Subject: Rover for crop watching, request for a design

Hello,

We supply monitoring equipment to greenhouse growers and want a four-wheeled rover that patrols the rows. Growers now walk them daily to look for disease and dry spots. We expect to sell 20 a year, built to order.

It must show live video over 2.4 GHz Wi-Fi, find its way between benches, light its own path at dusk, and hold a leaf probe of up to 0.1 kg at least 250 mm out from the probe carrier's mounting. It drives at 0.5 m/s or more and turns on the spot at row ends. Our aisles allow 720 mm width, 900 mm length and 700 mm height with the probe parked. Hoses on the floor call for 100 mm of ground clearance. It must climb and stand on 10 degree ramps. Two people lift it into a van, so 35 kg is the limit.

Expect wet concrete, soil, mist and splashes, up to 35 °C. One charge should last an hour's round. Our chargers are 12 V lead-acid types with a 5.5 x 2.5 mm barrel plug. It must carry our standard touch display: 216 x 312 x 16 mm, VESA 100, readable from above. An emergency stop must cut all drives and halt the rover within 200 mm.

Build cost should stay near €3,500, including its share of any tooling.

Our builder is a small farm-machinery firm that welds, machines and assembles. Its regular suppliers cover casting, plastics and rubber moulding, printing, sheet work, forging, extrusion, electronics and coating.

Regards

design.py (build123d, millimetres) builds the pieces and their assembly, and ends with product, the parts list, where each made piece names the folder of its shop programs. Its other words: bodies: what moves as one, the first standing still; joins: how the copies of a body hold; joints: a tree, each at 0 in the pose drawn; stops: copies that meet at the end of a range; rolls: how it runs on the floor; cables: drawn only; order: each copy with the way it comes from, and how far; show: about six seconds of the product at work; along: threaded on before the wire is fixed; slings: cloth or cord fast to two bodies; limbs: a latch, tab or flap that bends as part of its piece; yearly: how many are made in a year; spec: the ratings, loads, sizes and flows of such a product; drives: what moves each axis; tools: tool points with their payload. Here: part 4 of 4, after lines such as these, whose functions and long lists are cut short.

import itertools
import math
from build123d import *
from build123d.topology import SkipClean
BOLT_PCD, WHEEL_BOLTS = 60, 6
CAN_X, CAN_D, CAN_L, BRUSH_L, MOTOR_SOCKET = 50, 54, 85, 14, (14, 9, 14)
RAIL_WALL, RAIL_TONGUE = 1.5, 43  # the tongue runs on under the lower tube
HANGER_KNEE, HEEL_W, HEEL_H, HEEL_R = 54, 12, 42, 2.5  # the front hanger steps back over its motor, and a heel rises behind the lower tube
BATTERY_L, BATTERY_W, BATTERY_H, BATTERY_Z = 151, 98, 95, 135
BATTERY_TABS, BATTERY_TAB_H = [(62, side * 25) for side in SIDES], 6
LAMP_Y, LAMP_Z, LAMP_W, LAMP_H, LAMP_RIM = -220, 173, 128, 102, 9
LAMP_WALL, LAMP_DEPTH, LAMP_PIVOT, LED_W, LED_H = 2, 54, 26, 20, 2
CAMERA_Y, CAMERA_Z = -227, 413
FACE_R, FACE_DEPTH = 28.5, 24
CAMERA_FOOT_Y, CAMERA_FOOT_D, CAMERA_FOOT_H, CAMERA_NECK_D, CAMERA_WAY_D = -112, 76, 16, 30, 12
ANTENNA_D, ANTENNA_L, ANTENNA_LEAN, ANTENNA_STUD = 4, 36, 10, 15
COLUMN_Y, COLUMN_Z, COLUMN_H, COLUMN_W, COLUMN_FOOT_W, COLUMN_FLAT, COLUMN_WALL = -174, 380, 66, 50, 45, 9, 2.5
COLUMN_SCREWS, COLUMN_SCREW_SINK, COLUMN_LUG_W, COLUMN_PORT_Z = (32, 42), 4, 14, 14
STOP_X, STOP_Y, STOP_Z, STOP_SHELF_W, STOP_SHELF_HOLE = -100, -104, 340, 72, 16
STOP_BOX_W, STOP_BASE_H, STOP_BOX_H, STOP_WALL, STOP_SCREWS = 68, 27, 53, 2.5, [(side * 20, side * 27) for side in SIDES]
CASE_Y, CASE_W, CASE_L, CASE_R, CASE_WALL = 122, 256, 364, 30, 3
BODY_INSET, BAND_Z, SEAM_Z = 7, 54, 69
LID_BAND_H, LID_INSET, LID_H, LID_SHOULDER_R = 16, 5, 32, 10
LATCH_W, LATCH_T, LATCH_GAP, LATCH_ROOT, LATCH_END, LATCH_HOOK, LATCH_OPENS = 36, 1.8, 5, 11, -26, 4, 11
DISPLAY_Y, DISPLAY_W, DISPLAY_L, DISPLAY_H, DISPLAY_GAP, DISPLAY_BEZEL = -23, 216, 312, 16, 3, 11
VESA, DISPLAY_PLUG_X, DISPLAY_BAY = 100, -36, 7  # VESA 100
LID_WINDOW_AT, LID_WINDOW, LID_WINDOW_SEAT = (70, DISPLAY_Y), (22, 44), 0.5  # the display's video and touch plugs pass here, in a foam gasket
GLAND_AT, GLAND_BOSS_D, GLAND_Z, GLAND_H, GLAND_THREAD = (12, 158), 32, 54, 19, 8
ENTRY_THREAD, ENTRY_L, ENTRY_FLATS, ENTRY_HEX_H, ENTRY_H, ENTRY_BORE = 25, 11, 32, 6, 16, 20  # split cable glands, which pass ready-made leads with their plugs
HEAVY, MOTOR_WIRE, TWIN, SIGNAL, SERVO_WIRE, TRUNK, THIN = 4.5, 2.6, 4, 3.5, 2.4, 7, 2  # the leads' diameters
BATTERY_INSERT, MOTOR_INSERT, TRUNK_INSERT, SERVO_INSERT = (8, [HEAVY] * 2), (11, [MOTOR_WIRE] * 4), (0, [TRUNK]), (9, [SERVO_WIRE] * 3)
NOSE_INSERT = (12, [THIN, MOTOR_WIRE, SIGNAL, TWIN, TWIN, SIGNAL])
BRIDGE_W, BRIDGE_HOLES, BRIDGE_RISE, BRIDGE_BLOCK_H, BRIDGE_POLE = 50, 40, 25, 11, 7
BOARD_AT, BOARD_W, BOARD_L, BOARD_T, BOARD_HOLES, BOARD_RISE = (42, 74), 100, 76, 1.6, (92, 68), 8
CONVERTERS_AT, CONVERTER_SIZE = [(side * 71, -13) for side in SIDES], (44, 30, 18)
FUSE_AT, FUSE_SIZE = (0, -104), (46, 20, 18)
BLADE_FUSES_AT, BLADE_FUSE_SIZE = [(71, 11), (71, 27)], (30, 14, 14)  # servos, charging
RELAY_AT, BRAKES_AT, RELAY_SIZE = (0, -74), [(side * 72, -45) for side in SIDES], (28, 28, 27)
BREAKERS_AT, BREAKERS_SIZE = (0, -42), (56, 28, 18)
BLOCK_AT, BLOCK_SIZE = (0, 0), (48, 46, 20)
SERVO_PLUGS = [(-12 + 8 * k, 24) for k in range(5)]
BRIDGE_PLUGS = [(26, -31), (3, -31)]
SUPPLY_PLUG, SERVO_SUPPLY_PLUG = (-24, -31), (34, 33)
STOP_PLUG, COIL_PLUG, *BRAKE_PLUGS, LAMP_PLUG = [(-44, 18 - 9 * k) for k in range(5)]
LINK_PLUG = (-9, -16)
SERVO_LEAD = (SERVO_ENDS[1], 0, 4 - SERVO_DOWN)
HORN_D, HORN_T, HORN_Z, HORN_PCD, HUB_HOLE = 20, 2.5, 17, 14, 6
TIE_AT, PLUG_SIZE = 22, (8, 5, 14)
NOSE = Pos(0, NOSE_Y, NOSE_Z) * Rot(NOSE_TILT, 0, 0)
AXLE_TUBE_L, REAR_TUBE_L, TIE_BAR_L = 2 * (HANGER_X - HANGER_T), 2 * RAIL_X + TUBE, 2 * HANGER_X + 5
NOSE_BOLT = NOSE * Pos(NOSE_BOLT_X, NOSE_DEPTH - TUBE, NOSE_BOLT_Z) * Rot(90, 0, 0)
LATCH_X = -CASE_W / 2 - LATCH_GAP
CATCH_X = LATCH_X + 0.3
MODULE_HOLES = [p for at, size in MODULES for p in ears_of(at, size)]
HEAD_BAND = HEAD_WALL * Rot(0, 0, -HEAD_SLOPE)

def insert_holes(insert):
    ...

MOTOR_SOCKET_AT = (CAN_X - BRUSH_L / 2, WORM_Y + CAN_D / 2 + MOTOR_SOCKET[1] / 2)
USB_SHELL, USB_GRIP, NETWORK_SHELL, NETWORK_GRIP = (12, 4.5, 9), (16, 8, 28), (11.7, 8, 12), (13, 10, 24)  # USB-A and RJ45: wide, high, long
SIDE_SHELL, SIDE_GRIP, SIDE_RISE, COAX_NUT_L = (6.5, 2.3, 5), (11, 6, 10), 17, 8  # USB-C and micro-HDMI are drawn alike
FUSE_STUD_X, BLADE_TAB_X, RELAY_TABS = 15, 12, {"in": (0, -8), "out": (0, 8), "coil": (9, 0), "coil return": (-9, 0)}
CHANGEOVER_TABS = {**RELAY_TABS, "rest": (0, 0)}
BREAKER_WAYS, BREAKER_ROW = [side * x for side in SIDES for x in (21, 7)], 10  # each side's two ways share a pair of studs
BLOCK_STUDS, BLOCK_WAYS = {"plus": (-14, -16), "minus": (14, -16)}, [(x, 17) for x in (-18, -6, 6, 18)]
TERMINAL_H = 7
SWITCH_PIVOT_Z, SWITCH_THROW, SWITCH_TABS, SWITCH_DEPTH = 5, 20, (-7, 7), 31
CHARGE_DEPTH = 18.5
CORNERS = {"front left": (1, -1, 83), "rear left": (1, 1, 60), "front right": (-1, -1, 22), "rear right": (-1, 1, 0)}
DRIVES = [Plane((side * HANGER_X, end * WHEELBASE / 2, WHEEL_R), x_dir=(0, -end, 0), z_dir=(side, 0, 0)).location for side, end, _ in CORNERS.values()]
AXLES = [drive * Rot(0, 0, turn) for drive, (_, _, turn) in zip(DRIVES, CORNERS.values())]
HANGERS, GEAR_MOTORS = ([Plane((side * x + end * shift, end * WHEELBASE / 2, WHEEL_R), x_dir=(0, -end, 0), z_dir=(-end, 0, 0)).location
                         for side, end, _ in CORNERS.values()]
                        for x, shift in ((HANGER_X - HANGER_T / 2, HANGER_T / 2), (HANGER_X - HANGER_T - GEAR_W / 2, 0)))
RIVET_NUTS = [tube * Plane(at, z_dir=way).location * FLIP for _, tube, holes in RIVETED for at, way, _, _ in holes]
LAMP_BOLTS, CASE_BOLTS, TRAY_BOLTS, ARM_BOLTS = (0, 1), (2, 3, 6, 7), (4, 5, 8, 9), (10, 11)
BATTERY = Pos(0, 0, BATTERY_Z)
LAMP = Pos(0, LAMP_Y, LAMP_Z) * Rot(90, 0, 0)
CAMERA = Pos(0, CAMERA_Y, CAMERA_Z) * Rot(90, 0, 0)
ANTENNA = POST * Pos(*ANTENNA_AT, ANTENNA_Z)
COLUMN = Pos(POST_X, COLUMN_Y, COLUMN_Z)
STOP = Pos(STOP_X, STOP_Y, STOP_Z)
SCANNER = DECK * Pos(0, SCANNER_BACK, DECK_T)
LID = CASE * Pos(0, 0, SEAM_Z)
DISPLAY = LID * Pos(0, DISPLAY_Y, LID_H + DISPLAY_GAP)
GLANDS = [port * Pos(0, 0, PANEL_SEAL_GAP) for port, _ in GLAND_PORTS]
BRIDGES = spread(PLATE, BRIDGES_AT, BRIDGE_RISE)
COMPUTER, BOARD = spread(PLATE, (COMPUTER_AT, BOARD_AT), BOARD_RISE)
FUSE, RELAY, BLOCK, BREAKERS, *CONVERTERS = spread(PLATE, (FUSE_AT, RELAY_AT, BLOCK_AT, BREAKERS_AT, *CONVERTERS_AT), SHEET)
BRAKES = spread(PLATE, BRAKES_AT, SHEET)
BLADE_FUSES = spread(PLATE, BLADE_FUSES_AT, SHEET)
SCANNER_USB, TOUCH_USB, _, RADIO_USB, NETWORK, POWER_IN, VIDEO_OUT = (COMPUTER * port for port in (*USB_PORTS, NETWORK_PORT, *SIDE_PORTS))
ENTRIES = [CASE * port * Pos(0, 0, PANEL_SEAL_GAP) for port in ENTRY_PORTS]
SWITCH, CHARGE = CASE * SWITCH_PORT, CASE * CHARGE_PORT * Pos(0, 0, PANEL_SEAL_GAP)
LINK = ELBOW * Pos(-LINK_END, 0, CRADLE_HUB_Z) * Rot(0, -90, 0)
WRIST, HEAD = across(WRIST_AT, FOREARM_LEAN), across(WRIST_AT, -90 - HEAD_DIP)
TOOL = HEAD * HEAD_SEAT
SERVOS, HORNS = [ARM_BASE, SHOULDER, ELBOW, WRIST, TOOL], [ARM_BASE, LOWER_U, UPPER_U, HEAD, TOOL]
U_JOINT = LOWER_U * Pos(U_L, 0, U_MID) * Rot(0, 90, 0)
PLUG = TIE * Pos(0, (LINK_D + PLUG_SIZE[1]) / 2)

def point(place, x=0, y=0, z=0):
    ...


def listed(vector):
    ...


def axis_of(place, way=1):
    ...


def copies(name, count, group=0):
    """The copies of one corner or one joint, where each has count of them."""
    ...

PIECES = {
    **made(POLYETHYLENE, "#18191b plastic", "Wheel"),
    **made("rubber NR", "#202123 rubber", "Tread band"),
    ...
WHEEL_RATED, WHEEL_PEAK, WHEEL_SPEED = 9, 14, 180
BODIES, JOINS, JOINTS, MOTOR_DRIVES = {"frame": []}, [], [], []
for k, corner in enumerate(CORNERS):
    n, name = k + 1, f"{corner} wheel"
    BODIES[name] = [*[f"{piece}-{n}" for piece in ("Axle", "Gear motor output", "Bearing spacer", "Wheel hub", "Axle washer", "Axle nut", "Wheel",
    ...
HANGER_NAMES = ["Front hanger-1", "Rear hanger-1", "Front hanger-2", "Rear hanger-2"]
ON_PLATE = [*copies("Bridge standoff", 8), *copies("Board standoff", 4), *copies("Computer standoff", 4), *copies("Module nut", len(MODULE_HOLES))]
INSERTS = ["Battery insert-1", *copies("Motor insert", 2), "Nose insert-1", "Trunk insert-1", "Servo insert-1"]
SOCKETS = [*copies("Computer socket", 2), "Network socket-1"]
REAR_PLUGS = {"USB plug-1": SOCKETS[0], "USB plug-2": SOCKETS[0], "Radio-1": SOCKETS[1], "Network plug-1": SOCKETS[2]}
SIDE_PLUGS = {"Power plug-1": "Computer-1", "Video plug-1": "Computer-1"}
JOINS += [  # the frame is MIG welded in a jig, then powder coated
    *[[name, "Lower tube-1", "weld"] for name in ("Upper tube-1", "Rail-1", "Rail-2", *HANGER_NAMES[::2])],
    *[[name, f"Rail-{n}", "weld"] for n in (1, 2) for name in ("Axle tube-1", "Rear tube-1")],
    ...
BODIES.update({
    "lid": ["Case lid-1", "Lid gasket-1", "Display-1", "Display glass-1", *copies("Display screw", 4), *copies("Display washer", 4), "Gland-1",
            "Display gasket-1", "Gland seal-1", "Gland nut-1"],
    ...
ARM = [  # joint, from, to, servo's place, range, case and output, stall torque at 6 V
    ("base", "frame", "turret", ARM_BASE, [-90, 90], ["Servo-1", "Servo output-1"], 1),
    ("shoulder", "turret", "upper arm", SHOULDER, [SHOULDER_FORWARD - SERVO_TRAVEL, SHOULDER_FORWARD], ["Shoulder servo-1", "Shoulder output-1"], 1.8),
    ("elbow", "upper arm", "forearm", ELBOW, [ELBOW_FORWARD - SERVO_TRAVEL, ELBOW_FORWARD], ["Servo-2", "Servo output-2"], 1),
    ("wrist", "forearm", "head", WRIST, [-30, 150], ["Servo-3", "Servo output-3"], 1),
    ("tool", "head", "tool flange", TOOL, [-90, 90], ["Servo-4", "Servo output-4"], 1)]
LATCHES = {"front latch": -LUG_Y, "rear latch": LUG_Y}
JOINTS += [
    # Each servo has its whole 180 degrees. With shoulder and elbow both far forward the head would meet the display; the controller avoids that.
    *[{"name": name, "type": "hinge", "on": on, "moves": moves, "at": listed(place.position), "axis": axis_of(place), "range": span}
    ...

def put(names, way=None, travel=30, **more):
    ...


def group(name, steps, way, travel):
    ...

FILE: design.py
def drive_steps(k):
    """The bearings are pressed onto the axle by their inner rings. The axle lines the gear motor up with the housing before the screws are tightened."""
    n, out, inward, keyed = k + 1, axis_of(DRIVES[k]), axis_of(DRIVES[k], -1), listed(AXLES[k].x_axis.direction)
    first, second = (list(pair) for pair in zip(copies("Inner ring", 2, k), copies("Outer ring", 2, k)))
    return [
        *group(f"axle {n}", [put(f"Axle-{n}"), put(first, out, 80), put(f"Bearing spacer-{n}", out, 70), put(f"Bearing housing-{n}", out, 80),
                             put(second, out, 60), put(copies("Drive key", 2, k), keyed, 10)], out, 55),
        put([f"Gear motor-{n}", f"Gear motor output-{n}"], inward, 50), put(copies("Housing screw", 4, k), out, 35)]


def wheel_steps(k):
    n, out, inward = k + 1, axis_of(DRIVES[k]), axis_of(DRIVES[k], -1)
    return [
        *group(f"wheel {n}", [put(f"Wheel-{n}"), put(f"Tread band-{n}", out, 105), put(f"Wheel hub-{n}", inward, 55),
                              put(copies("Distance tube", WHEEL_BOLTS, k), out, 140), put(copies("Wheel bolt", WHEEL_BOLTS, k), inward, 125),
                              put(f"Clamp plate-{n}", out, 60), put(copies("Wheel nut", WHEEL_BOLTS, k), out, 55)], out, 70),
        put(f"Axle washer-{n}", out, 115), put(f"Axle nut-{n}", out, 115), put(f"Hubcap-{n}", out, 65)]


def servo_steps(k):
    up, down = axis_of(SERVOS[k]), axis_of(SERVOS[k], -1)
    return [put(ARM[k][5], up, 35), put(copies("Arm screw", 4, k), up, 20), put(copies("Arm nut", 4, k), down, 6)]


def entry_steps(k):
    n, out, inward = k + 1, axis_of(ENTRIES[k]), ENTRIES[k].z_axis.direction * -ENTRY_L
    upward = [0, math.copysign(ENTRY_FLATS, CASE_Y - ENTRIES[k].position.Y), SEAM_Z]
    return [put(f"Entry seal-{n}", out, 10), *group(f"entry {n}", [put(f"Entry gland-{n}"), put(INSERTS[k], out, 20)], out, 20),
            put(f"Entry nut-{n}", path=[listed(inward), upward])]


def bolts(which, name="Frame bolt"):
    return [f"{name}-{k + 1}" for k in which]


ABOVE, BELOW, LEFT, RIGHT, AHEAD, BEHIND = (0, 0, 1), (0, 0, -1), (1, 0, 0), (-1, 0, 0), (0, -1, 0), (0, 1, 0)
U_OUT, U_IN = axis_of(U_JOINT), axis_of(U_JOINT, -1)
ORDER = [
    put("Lower tube-1"), put("Upper tube-1", axis_of(NOSE)), put(copies("Rail", 2), BEHIND, RAIL_TONGUE + 10),
    put("Axle tube-1", BELOW), put("Rear tube-1", BEHIND),
    put(HANGER_NAMES[::2], axis_of(NOSE, -1), HEEL_H + 10), put("Tie bar-1", LEFT, TIE_BAR_L + 10), put("Rear hanger-1", LEFT), put("Rear hanger-2", RIGHT),
    put(["Post shelf-1", "Stop shelf-1"], BEHIND),
    *[put(bolts(which, "Rivet nut"), axis_of(RIVET_NUTS[which[0]]), 20) for which in (LAMP_BOLTS, CASE_BOLTS + ARM_BOLTS, TRAY_BOLTS)],
    *[step for k in range(4) for step in drive_steps(k)],
    *group("battery", [put("Battery tray-1"), put(copies("Strap nut", 2), BELOW, 10), put("Battery-1", ABOVE, 125),
                       *group("strap", [put("Battery strap-1"), put("Battery pad-1", BELOW, 105)], ABOVE, 125),
                       put(copies("Strap screw", 2), ABOVE, 20)], BELOW, 130),
    put(bolts(TRAY_BOLTS), BELOW, 25),
    *group("lamp", [put("Lamp bracket-1"),
                    put(["Lamp housing-1", "Lamp reflector-1", "Lamp LED-1", "Lamp glass-1", "Lamp bezel-1"], AHEAD, 70),
                    put(copies("Lamp screw", 4), AHEAD, 15),
                    put("Pivot screw-1", LEFT, 15), put("Pivot screw-2", RIGHT, 15)], axis_of(NOSE, -1), 60),
    put(bolts(LAMP_BOLTS), axis_of(NOSE, -1), 25),
    *group("post", [put("Post-1"), put("Scanner column-1", AHEAD, 20), put(copies("Column screw", 2), BEHIND, 35), put("Antenna-1", ABOVE, 25),
                    put("Antenna nut-1", BELOW, 12)], ABOVE, 30),
    put(copies("Foot screw", 3), ABOVE, 15),
    *group("scanner", [put("Scanner-1"), put("Scanner deck-1", BELOW, 15), put(copies("Scanner screw", 4), BELOW, 25)], ABOVE, 25),
    put("Deck screw-1", LEFT, 25), put("Deck screw-2", RIGHT, 25),
    *group("stop box", [put("Stop box-1"), put("Gland seal-2", BELOW, 10), put("Gland-2", BELOW, 15), put("Gland nut-2", ABOVE, 30)], ABOVE, 30),
    put(copies("Stop screw", 2), ABOVE, 35), put(["Stop box lid-1", "Stop button-1", "Stop head-1"], ABOVE, 20),
    put("Nose spacer-1", axis_of(NOSE_BOLT, -1), 45),
    *group("camera", [put(["Camera shell-1", "Camera foot-1", "Camera face-1", "Camera board-1", "Camera window-1", *copies("Camera spot", 2)]),
                      put("Camera shelf-1", BELOW, 20), put(copies("Camera screw", 3), BELOW, 45)], BEHIND, 40),
    put("Nose bolt-1", axis_of(NOSE_BOLT), 60), put("Nose nut-1", axis_of(NOSE_BOLT, -1), 15),
    *group("case", [put("Case base-1"), *[step for k in range(len(ENTRIES)) for step in entry_steps(k)],
                    put(["Main switch-1", "Switch lever-1"], LEFT, 30), put("Panel seal-1", RIGHT, 30), put("Switch nut-1", RIGHT, 30),
                    put("Panel seal-2", BEHIND, 10), put("Charge socket-1", BEHIND, 30), put("Charge nut-1", AHEAD, 20), put("Charge cap-1", BEHIND, 10)],
           ABOVE, 80),
    put(copies("Case washer", 4), ABOVE, 75), put(bolts(CASE_BOLTS), ABOVE, 95),
    *group("electronics", [put("Electronics plate-1"), put(ON_PLATE, BELOW, 30),
                           *[put([f"Bridge-{n}", f"Bridge sink-{n}"], ABOVE) for n in (1, 2)], put("Controller board-1", ABOVE),
                           put(["Computer-1", *SOCKETS], ABOVE),
                           put(["Main fuse-1", "Servo fuse-1", "Charge fuse-1", "Drive relay-1", "Fuse block-1", "Servo converter-1", "Logic converter-1",
                                *copies("Brake relay", 2), "Breaker block-1"], ABOVE, 45),
                           put([*copies("Board screw", 12), *copies("Computer screw", 4), *copies("Module screw", len(MODULE_HOLES))], ABOVE, 45)], ABOVE, 70),
    put(copies("Plate screw", 4), ABOVE, 75), put(list(REAR_PLUGS), BEHIND, 15), put(list(SIDE_PLUGS), LEFT, 8),
    *group("lid", [put("Case lid-1"), put("Lid gasket-1", BELOW), put("Display gasket-1", ABOVE, 10), put(["Display-1", "Display glass-1"], ABOVE),
                   put(copies("Display washer", 4), BELOW, 60), put(copies("Display screw", 4), BELOW, 60),
                   put("Gland seal-1", ABOVE, 10), put("Gland-1", ABOVE, 15), put("Gland nut-1", BELOW, 75)], ABOVE, 40),
    put("Hinge pin-1", BEHIND, 100), put("Hinge pin-2", AHEAD, 100), put("Lid stay-1", in_place="tied"),
    put("Arm stand-1", ABOVE), put(bolts(ARM_BOLTS), ABOVE, 25), *servo_steps(0),
    *group("turret", [put("Shoulder cradle-1"), put("Idler nut-1", RIGHT, 10)], ABOVE, 20), put(copies("Horn screw", 4), ABOVE, 35), *servo_steps(1),
    *group("upper arm", [put("U bracket-1"), put("U bracket-2", U_OUT, 10), put(copies("Arm screw", 4, 5), U_OUT, 65), put(copies("Arm nut", 4, 5), U_IN, 60),
                         put(copies("Idler bush", 2), LEFT, 10)], U_OUT, 40),
    put(copies("Horn screw", 4, 1), LEFT, 12), put("Idler screw-1", RIGHT, 20),
    *group("forearm", [put("Tube link-1"), put("Elbow cradle-1", axis_of(LINK, -1), 10), put(copies("Link screw", 4), axis_of(LINK, -1), 70),
                       put("Wrist cradle-1", axis_of(LINK), 10), put(copies("Link screw", 4, 1), axis_of(LINK), 70),
                       put("Idler nut-2", RIGHT, 10), *servo_steps(2), *servo_steps(3)], U_OUT, 40),
    put(copies("Horn screw", 4, 2), LEFT, 12), put("Idler screw-2", RIGHT, 20),
    *group("head", [put("Head bracket-1"), *servo_steps(4)], LEFT, 30), put(copies("Horn screw", 4, 3), LEFT, 40),
    put("Lead plug-1", AHEAD, 20), put("Cable tie-1", in_place="tied"),
    *[step for k in range(4) for step in wheel_steps(k)]]


def cable(d, finish, *ways):
    return {"d": d, "finish": finish, "through": [[body, listed(at), listed(Vector(heading).normalized())] for way in ways for body, at, heading in way]}


def straights(d, *corners, body="frame"):
    """A way through corners, each rounded to a little over three diameters."""
    corners = [Vector(p) for p in corners]
    headings = [(b - a).normalized() for a, b in zip(corners, corners[1:])]
    way = [(body, corners[0], headings[0])]
    for at, before, after in zip(corners[1:], headings, headings[1:]):
        reach = 3.3 * d * math.tan(math.radians(before.get_angle(after)) / 2)
        way += [(body, at - before * reach, before), (body, at + after * reach, after)]
    return [*way, (body, corners[-1], headings[-1])]


def wire(d, colour, *corners):
    return cable(d, f"{colour} plastic", straights(d, *corners))


def over(a, b, z):
    """Up from a, across at the height z, and down to b."""
    return [a, (a.X, a.Y, z), (b.X, b.Y, z), b]


def from_behind(a, b, z, y):
    """Up from a, back at the height z as far as y, down, and along y into b."""
    return [a, (a.X, a.Y, z), (b.X, y, z), (b.X, y, b.Z), b]


def hanging(body, *stops):
    return [(body, Vector(at), heading) for at, heading in stops]


LOW, MIDDLE, HIGH, TOP = (LID.position.Z + z for z in (-2, 6, 14, 22))  # the levels at which wires cross the case
FUSE_IN, FUSE_OUT = (point(FUSE, side * FUSE_STUD_X, 0, FUSE_SIZE[2] + TERMINAL_H) for side in (-1, 1))
SERVO_FUSE, CHARGE_FUSE = ([point(holder, side * BLADE_TAB_X, 0, BLADE_FUSE_SIZE[2] + TERMINAL_H) for side in (-1, 1)] for holder in BLADE_FUSES)
AT_RELAY, *AT_BRAKES = ({name: point(relay, *at, RELAY_SIZE[2] + TERMINAL_H) for name, at in CHANGEOVER_TABS.items()} for relay in (RELAY, *BRAKES))
PLUS, MINUS, *WAYS = (point(BLOCK, *at, BLOCK_SIZE[2] + TERMINAL_H) for at in (*BLOCK_STUDS.values(), *BLOCK_WAYS))
MOTOR_PLUGS, MOTOR_STUDS = ([point(BREAKERS, x, row * BREAKER_ROW, BREAKERS_SIZE[2] + TERMINAL_H) for x in BREAKER_WAYS] for row in (-1, 1))
POLES = [[point(bridge, (k - 1.5) * BRIDGE_POLE, -20, BOARD_T + BRIDGE_BLOCK_H) for k in range(4)] for bridge in BRIDGES]  # minus, plus, two outputs
# Where each lead meets its gland's outer end
BATTERY_HOLES, LEFT_HOLES, RIGHT_HOLES, NOSE_HOLES, (TRUNK_HOLE,), SERVO_LEAD_HOLES = (
    [point(entry, *at, ENTRY_H) for at in insert_holes(insert)]
    for entry, insert in zip(ENTRIES, (BATTERY_INSERT, MOTOR_INSERT, MOTOR_INSERT, NOSE_INSERT, TRUNK_INSERT, SERVO_INSERT)))
THROUGH_ENTRY = ENTRY_H + ENTRY_L
ORANGE = "#d8642a plastic"


def on_board(plug):
    return point(BOARD, *plug, BOARD_T)


def on_converter(k, side):
    return point(CONVERTERS[k], side * 18, 0, CONVERTER_SIZE[2])


def motor_wire(k, pole):
    """A rear gear motor stands turned end for end, so its pair is crossed in the motor's plug."""
    side, end, _ = list(CORNERS.values())[k]
    tab = point(GEAR_MOTORS[k], MOTOR_SOCKET_AT[0] + MOTOR_SOCKET[0] / 2, MOTOR_SOCKET_AT[1] + 2, -end * 6 * (pole - 0.5))
    port = (LEFT_HOLES if side > 0 else RIGHT_HOLES)[2 * (end > 0) + pole]
    run = BATTERY_Z + BATTERY_H + 14 + 4 * pole
    return wire(MOTOR_WIRE, ("red", "black")[pole], tab, (tab.X, end * 125, tab.Z), (port.X, end * 75, run), (port.X, port.Y, run),
                *over(port, MOTOR_PLUGS[k] + Vector(4 * pole - 2, 0), LOW + 2 * end)[1:])


def through_front(k, outside, z):
    """From the nose, through the front gland and up to the height z."""
    hole = NOSE_HOLES[k]
    inside = hole.Y + THROUGH_ENTRY + 14
    return [*outside, hole - Vector(0, 16), (hole.X, inside, hole.Z), (hole.X, inside, z)]


def from_camera(k):
    tail = CAMERA_TAILS[k]
    return [tail, (tail.X, CAMERA_FOOT_Y, CAMERA_Z), (tail.X, CAMERA_FOOT_Y, NOSE_HOLES[0].Z - 4 * k)]


def to_plug(port, length, z, behind=13):
    """Down from the height z behind a plug of the computer, and into its end."""
    end = point(port, z=length)
    return from_behind(end, end, z, end.Y + behind)[2:]


def to_top(at, z):
    return [(at.X, at.Y, z), at]


def angled_end(port):
    return point(port, 0, SIDE_RISE, SIDE_GRIP[2] / 2)


def to_switch(start, tab, z, x):
    """Up from start, across at the height z as far as x, down, and into a tab of the main switch."""
    end = point(SWITCH, tab, 0, -SWITCH_DEPTH)
    return [start, (start.X, start.Y, z), (x, end.Y, z), (x, end.Y, end.Z), end]


def off_lid(d, start, z, x, y, *onward):
    """Down from the lid to the height z, under the lid to its hinge side, and from there to y as a hanging loop, which pays out when the lid opens."""
    first = start.Y + math.copysign(x - start.X, y - start.Y) / 2
    way = straights(d, start, (start.X, start.Y, z), (x, first, z), (x, (first + y) / 2, z - abs(y - first)), (x, y, z), *onward)
    return [("lid", *stop[1:]) for stop in way[:5]] + way[7:]


def from_rear(hole, plug, d):
    """Through a rear gland to a plug on the controller."""
    y = hole.Y - THROUGH_ENTRY - 3.3 * d
    return straights(d, hole + Vector(0, 2), (hole.X, y, hole.Z), (hole.X, y, TOP - 8), *to_top(plug, TOP - 8))


def lead_of(k, body):
    return [(body, point(SERVOS[k], *SERVO_LEAD), SERVOS[k].x_axis.direction)]


def on_head(*stops):
    """Places and headings along, up and out of the head's wall."""
    wall = HEAD * HEAD_BAND
    return [("head", point(wall, *at), point(wall, *heading) - wall.position) for at, heading in stops]


CAMERA_TAILS = [point(CAMERA, x, 0, -FACE_DEPTH - 7.6) for x in (-2, 2.5)]
SCANNER_TAIL, ANTENNA_TAIL, LAMP_TAIL = SCANNER.position, point(ANTENNA, z=-ANTENNA_STUD), point(LAMP, z=-LAMP_DEPTH)
VIDEO_TAIL, TOUCH_TAIL = (point(LID, LID_WINDOW_AT[0], LID_WINDOW_AT[1] + y, LID_H + DISPLAY_GAP + DISPLAY_BAY) for y in (10, -10))

# Electrics
# 12 V drives, 24 A rated and 36 A at peak: battery, 40 A main fuse, main switch, plus stud of the fuse block, drive relay, two 43 A bridges; 6 mm2.
#   The battery's plus lead is sleeved as far as its fuse.
#   Each bridge feeds the two gear motors of its side through a brake relay and the breaker block. Each motor has its own 7.5 A thermal breaker,
#   which opens after minutes at 9 A and within seconds in a stall, and its own 1.5 mm2 pair with a keyed plug at both ends.
#   The rear motors' pairs are crossed, and sleeved yellow at that plug, so that both wheels of a side roll the same way.
#   The controller divides each bridge's current reading by the duty, and holds it to 18 A, 9 A a motor.
# Brakes: at rest, each brake relay takes its motors off the bridge and shorts them, with no power needed.
#   That stops the rover from full speed within 0.1 m, and the single-start worms then hold it on a ramp.
# 12 V auxiliaries from the fuse block: controller and lamp 3 A, camera 2 A, logic converter 3 A; one way is spare.
# 5 V 5 A, logic converter: the computer by USB-C, and the display by the lead through the lid's gland.
#   The computer gives the display its video by HDMI and takes its touch by USB, both through the lid's window.
#   It feeds the scanner and the Wi-Fi adapter by USB, and takes the camera by network cable; the antenna's coax screws onto the adapter.
# 6 V 10 A, servo converter, fed from the drive relay through a 7.5 A fuse: the controller's servo rail, and five servo leads
#   (2.6 A at stall at most), each behind its own 2 A resettable fuse on the board; wrist and head share the black trunk cable.
# The controller takes commands by a serial line from the computer's header, and drives both bridges (ribbons), the servos, the lamp and the brake relays.
#   Its gyro and tilt sensor keep the heading, with the scanner; the motors have no encoders. Past 15 degrees of tilt it drives only back down.
#   0.5 s after the last command it drops the brake relays alone: the servos keep their supply and their last pulses, so the arm stays where it is.
#   The limits, the arm's keep-out and the time-out are left to the controller's firmware, which isn't written here
# The stop button lies in series with the coils of all three relays: it cuts wheels and arm, and brakes the wheels.
# The charge socket lies between the main fuse and minus, behind a 5 A fuse of its own and under a rubber cap.
# Each lead is sealed and gripped in its gland. The display's supply and the stop's lead end in screw terminals, so they pass the small glands bare.
# The antenna's coax passes the post's lug and the antenna's nut bare; its plug is crimped on afterwards.
# The plugs on the controller, the motors and the display aren't drawn
CABLES = [
    *[wire(HEAVY, colour, *over(point(BATTERY, *tab, BATTERY_H + BATTERY_TAB_H), hole, z)[:3], *over(hole, end, level)[1:])
      for colour, tab, hole, z, end, level in (("red", BATTERY_TABS[0], BATTERY_HOLES[1], 262, FUSE_IN, LOW),
                                               ("black", BATTERY_TABS[1], BATTERY_HOLES[0], 255, MINUS, HIGH))],
    wire(HEAVY, "red", *to_switch(FUSE_OUT, SWITCH_TABS[1], MIDDLE, -75)),
    wire(HEAVY, "red", *to_switch(PLUS, SWITCH_TABS[0], HIGH, -68)),
    wire(HEAVY, "red", *over(PLUS, AT_RELAY["in"], LOW)),
    *[wire(HEAVY, "red", *over(AT_RELAY["out"], poles[1], MIDDLE)) for poles in POLES],
    *[wire(HEAVY, "black", *over(MINUS, poles[0], HIGH)) for poles in POLES],
    *[wire(SIGNAL, colour, *over(start, end, level))
      for poles, brake, plus, minus in zip(POLES, AT_BRAKES, MOTOR_STUDS[::2], MOTOR_STUDS[1::2])
      for colour, start, end, level in (("red", poles[2], brake["out"], MIDDLE), ("red", brake["in"], plus, LOW - 4),
                                        ("black", poles[3], brake["rest"], LOW), ("black", brake["rest"], minus, LOW + 2))],
    *[motor_wire(k, pole) for k in range(4) for pole in (0, 1)],
    *[wire(THIN, colour, *from_behind(start, point(CHARGE, 0, y, -CHARGE_DEPTH), level, CHARGE.position.Y - CHARGE_DEPTH - 10 - y))
      for colour, start, y, level in (("red", CHARGE_FUSE[1], -2, LOW), ("black", MINUS, 2, LOW - 6))],
    wire(MOTOR_WIRE, "red", *over(FUSE_OUT, CHARGE_FUSE[0], LOW - 6)),
    wire(MOTOR_WIRE, "red", *over(AT_RELAY["out"], SERVO_FUSE[0], LOW - 6)),
    *[wire(MOTOR_WIRE, colour, *over(start, on_converter(0, -1) + Vector(0, y), LOW - 10))
      for colour, start, y in (("red", SERVO_FUSE[1], 4), ("black", MINUS, -4))],
    wire(TWIN, "grey", *over(WAYS[0], on_converter(1, 1), LOW - 8)),
    wire(TWIN, "grey", *over(WAYS[1], on_board(SUPPLY_PLUG), LOW - 8)),
    wire(TWIN, "grey", *over(on_converter(0, 1), on_board(SERVO_SUPPLY_PLUG), LOW - 14)),
    wire(TWIN, "black", *over(on_converter(1, -1), angled_end(POWER_IN), LOW - 14)),
    wire(SIGNAL, "blue", *over(on_board(LINK_PLUG), point(COMPUTER, -24.5, -12, 10), LOW - 10)),
    *[wire(SIGNAL, "grey", *over(on_board(plug), point(bridge, 0, 21, BOARD_T + BRIDGE_BLOCK_H), TOP - 4)) for plug, bridge in zip(BRIDGE_PLUGS, BRIDGES)],
    *[wire(1.6, "yellow", *over(on_board(plug) + Vector(0, y), relay[tab], LOW - 8))
      for plug, relay in zip((COIL_PLUG, *BRAKE_PLUGS), (AT_RELAY, *AT_BRAKES)) for y, tab in ((-1.2, "coil"), (1.2, "coil return"))],
    wire(TWIN, "black", *through_front(3, [point(STOP, z=STOP_BASE_H), point(STOP, z=-35), (-20, STOP_Y, STOP_Z - 35)], TOP),
         *to_top(on_board(STOP_PLUG), TOP)),
    wire(TWIN, "black", *through_front(4, [LAMP_TAIL, (0, -120, LAMP_Z), (10, -120, 300)], TOP), *to_top(on_board(LAMP_PLUG), TOP)),
    wire(SIGNAL, "black", *through_front(2, from_camera(0), TOP), *to_plug(NETWORK, NETWORK_GRIP[2], TOP)),
    wire(MOTOR_WIRE, "black", *through_front(1, from_camera(1), HIGH), *to_top(WAYS[2], HIGH)),
    wire(SIGNAL, "black", *through_front(5, [SCANNER_TAIL, point(COLUMN, z=COLUMN_PORT_Z), point(COLUMN, -34, 0, COLUMN_PORT_Z),
                                             (46, -92, COLUMN_Z + COLUMN_PORT_Z), (56, -90, 322)], TOP), *to_plug(SCANNER_USB, USB_GRIP[2], TOP, 19)),
    wire(THIN, "black", *through_front(0, [ANTENNA_TAIL, ANTENNA_TAIL - Vector(0, 0, 10), (70, -88, 380), (62, -86, 326)], HIGH),
         *to_plug(RADIO_USB, USB_GRIP[2] + COAX_NUT_L, HIGH, 8)),
    cable(TWIN, "black plastic", off_lid(TWIN, VIDEO_TAIL, HIGH, 104, 225, *to_top(angled_end(VIDEO_OUT), HIGH))),
    cable(SIGNAL, "black plastic", off_lid(SIGNAL, TOUCH_TAIL, MIDDLE, 110, 245, *to_plug(TOUCH_USB, USB_GRIP[2], MIDDLE))),
    cable(SIGNAL, "black plastic",
          hanging("lid", (point(DISPLAY, DISPLAY_PLUG_X, DISPLAY_L / 2 + 4, DISPLAY_H - 3), ABOVE), ((-22, 268, 441), (0.6, 0.35, 0.7)),
                  (point(GLANDS[0], -12, -1, GLAND_H + 16), (1, 0.15, 0)), (point(GLANDS[0], z=GLAND_H + 3), BELOW)),
          off_lid(SIGNAL, GLANDS[0].position, TOP - 3, 98, 135, *to_top(on_converter(1, -1) + Vector(0, 6), TOP - 3))),
    cable(SERVO_WIRE, ORANGE, lead_of(0, "frame"), hanging("frame", ((90, 368, 320), AHEAD), ((86, 338, 324), (-0.3, -1, 0))),
          from_rear(SERVO_LEAD_HOLES[0], on_board(SERVO_PLUGS[0]), SERVO_WIRE)),
    cable(SERVO_WIRE, ORANGE, lead_of(1, "turret"), hanging("turret", ((62, 414, 366), (0.8, 0.2, -0.6))),
          hanging("frame", ((87, 406, 326), (0.1, -0.2, -1)), ((90, 384, 306), AHEAD), ((90, 344, 312), (-0.4, -1, 0.3))),
          from_rear(SERVO_LEAD_HOLES[1], on_board(SERVO_PLUGS[1]), SERVO_WIRE)),
    cable(SERVO_WIRE, ORANGE, lead_of(2, "forearm"), hanging("upper arm", ((62, 346, 428), (0.5, -0.1, -0.8)), ((97, 356, 396), (0.5, 0.3, -0.8))),
          hanging("frame", ((106, 408, 345), (0, 0.3, -1)), ((105, 396, 334), AHEAD), ((94, 345, 333), (-0.6, -1, -0.1))),
          from_rear(SERVO_LEAD_HOLES[2], on_board(SERVO_PLUGS[2]), SERVO_WIRE)),
    # The trunk sags behind the case: 260 mm reach the forearm in every pose, and a loop of 160 more lies behind them
    cable(TRUNK, "black plastic", [("forearm", point(PLUG, z=-PLUG_SIZE[2] / 2), (-0.3, -0.5, -1))], hanging("forearm", ((40, 324, 498), (-0.45, -0.35, -1))),
          hanging("frame", ((8, 400, 335), BEHIND), ((-17, 425, 330), RIGHT), ((-42, 400, 327), AHEAD), (TRUNK_HOLE + Vector(0, 10), AHEAD)),
          from_rear(TRUNK_HOLE, on_board(SERVO_PLUGS[3]) + Vector(4, 0), TRUNK)),
    cable(SERVO_WIRE, ORANGE, lead_of(3, "forearm"),
          hanging("forearm", ((52, 352, 622), BEHIND), ((50, 366, 606), BELOW), ((44, 368, 560), BELOW), ((35, 356, 540), (-0.1, -1, -0.6)),
                  (point(PLUG, PLUG_SIZE[0] / 2, 0, 4), LEFT))),
    cable(SERVO_WIRE, ORANGE, lead_of(4, "head"),
          on_head(((3, -47, -11), (0, 0.3, 1)), ((7, -33, 2), (0.35, 1, 0.2)), ((22, -18, 3), (1, 0.1, 0)), ((38, -28, 3), (0, -1, 0)),
                  ((26, -41, 3), (-1, 0.1, 0.1)), ((2, -36, 8), (-1, 0, 0.2))),
          hanging("forearm", ((80, 338, 548), (-0.6, -0.4, -0.7)), (point(PLUG, -PLUG_SIZE[0] / 2, 0, 4), RIGHT)))]

product = {
    "name": "Greenhouse rover",
    "yearly": 20,
    "pieces": PIECES,
    "bodies": BODIES,
    "joins": JOINS,
    "joints": JOINTS,
    "stops": [{"joint": "lid", "at": 0, "between": ["Case lid-1", "Case base-1"]}],
    "slings": [["Lid stay-1", "frame", "lid"]],
    "limbs": [{"name": name, "of": "Case lid-1",
               "box": [[LATCH_X - 8, y - LATCH_W / 2 - 1, LATCH_END - 1], [CATCH_X + LATCH_HOOK + 0.3, y + LATCH_W / 2 + 1, LATCH_ROOT - 0.5]],
               "at": listed(point(LID, LATCH_X - LATCH_T / 2, y, LATCH_ROOT - 0.5)), "axis": [0, 1, 0], "range": [0, LATCH_OPENS]}
              for name, y in LATCHES.items()],
    "drives": [*MOTOR_DRIVES, *[{"joint": name, "by": by, "rated": stall / 2, "peak": stall, "speed": 350, "brake": False}
                                for name, _, _, _, _, by, stall in ARM]],
    "tools": [{"on": "Servo output-4", "at": listed(point(TOOL, z=HORN_Z)), "payload_kg": 0.1}],
    "rolls": {"along": [0, -1, 0], "wheels": [[f"{corner} wheel", f"Tread band-{k + 1}"] for k, corner in enumerate(CORNERS)]},
    "cables": CABLES,
    "order": ORDER,
    "show": [
        {"move": {"roll": 450}, "seconds": 1.5},
        {"move": {"base": -80, "shoulder": -30, "elbow": -20, "wrist": 30}, "seconds": 1},
        {"move": {"shoulder": -60, "elbow": -35, "wrist": 85, "tool": 70}, "seconds": 1},
        {"move": {"base": -40, "wrist": 45, "tool": -70}, "seconds": 1},
        {"move": {"base": 0, "shoulder": 0, "elbow": 0, "wrist": 0, "tool": 0}, "seconds": 1},
        {"move": {"roll": 900}, "seconds": 1.5}],
    "spec": {"grams": 26000,
             "volts": 12, "loads": [{"joint": f"{corner} wheel", "newton_metres": WHEEL_PEAK} for corner in CORNERS]},
}
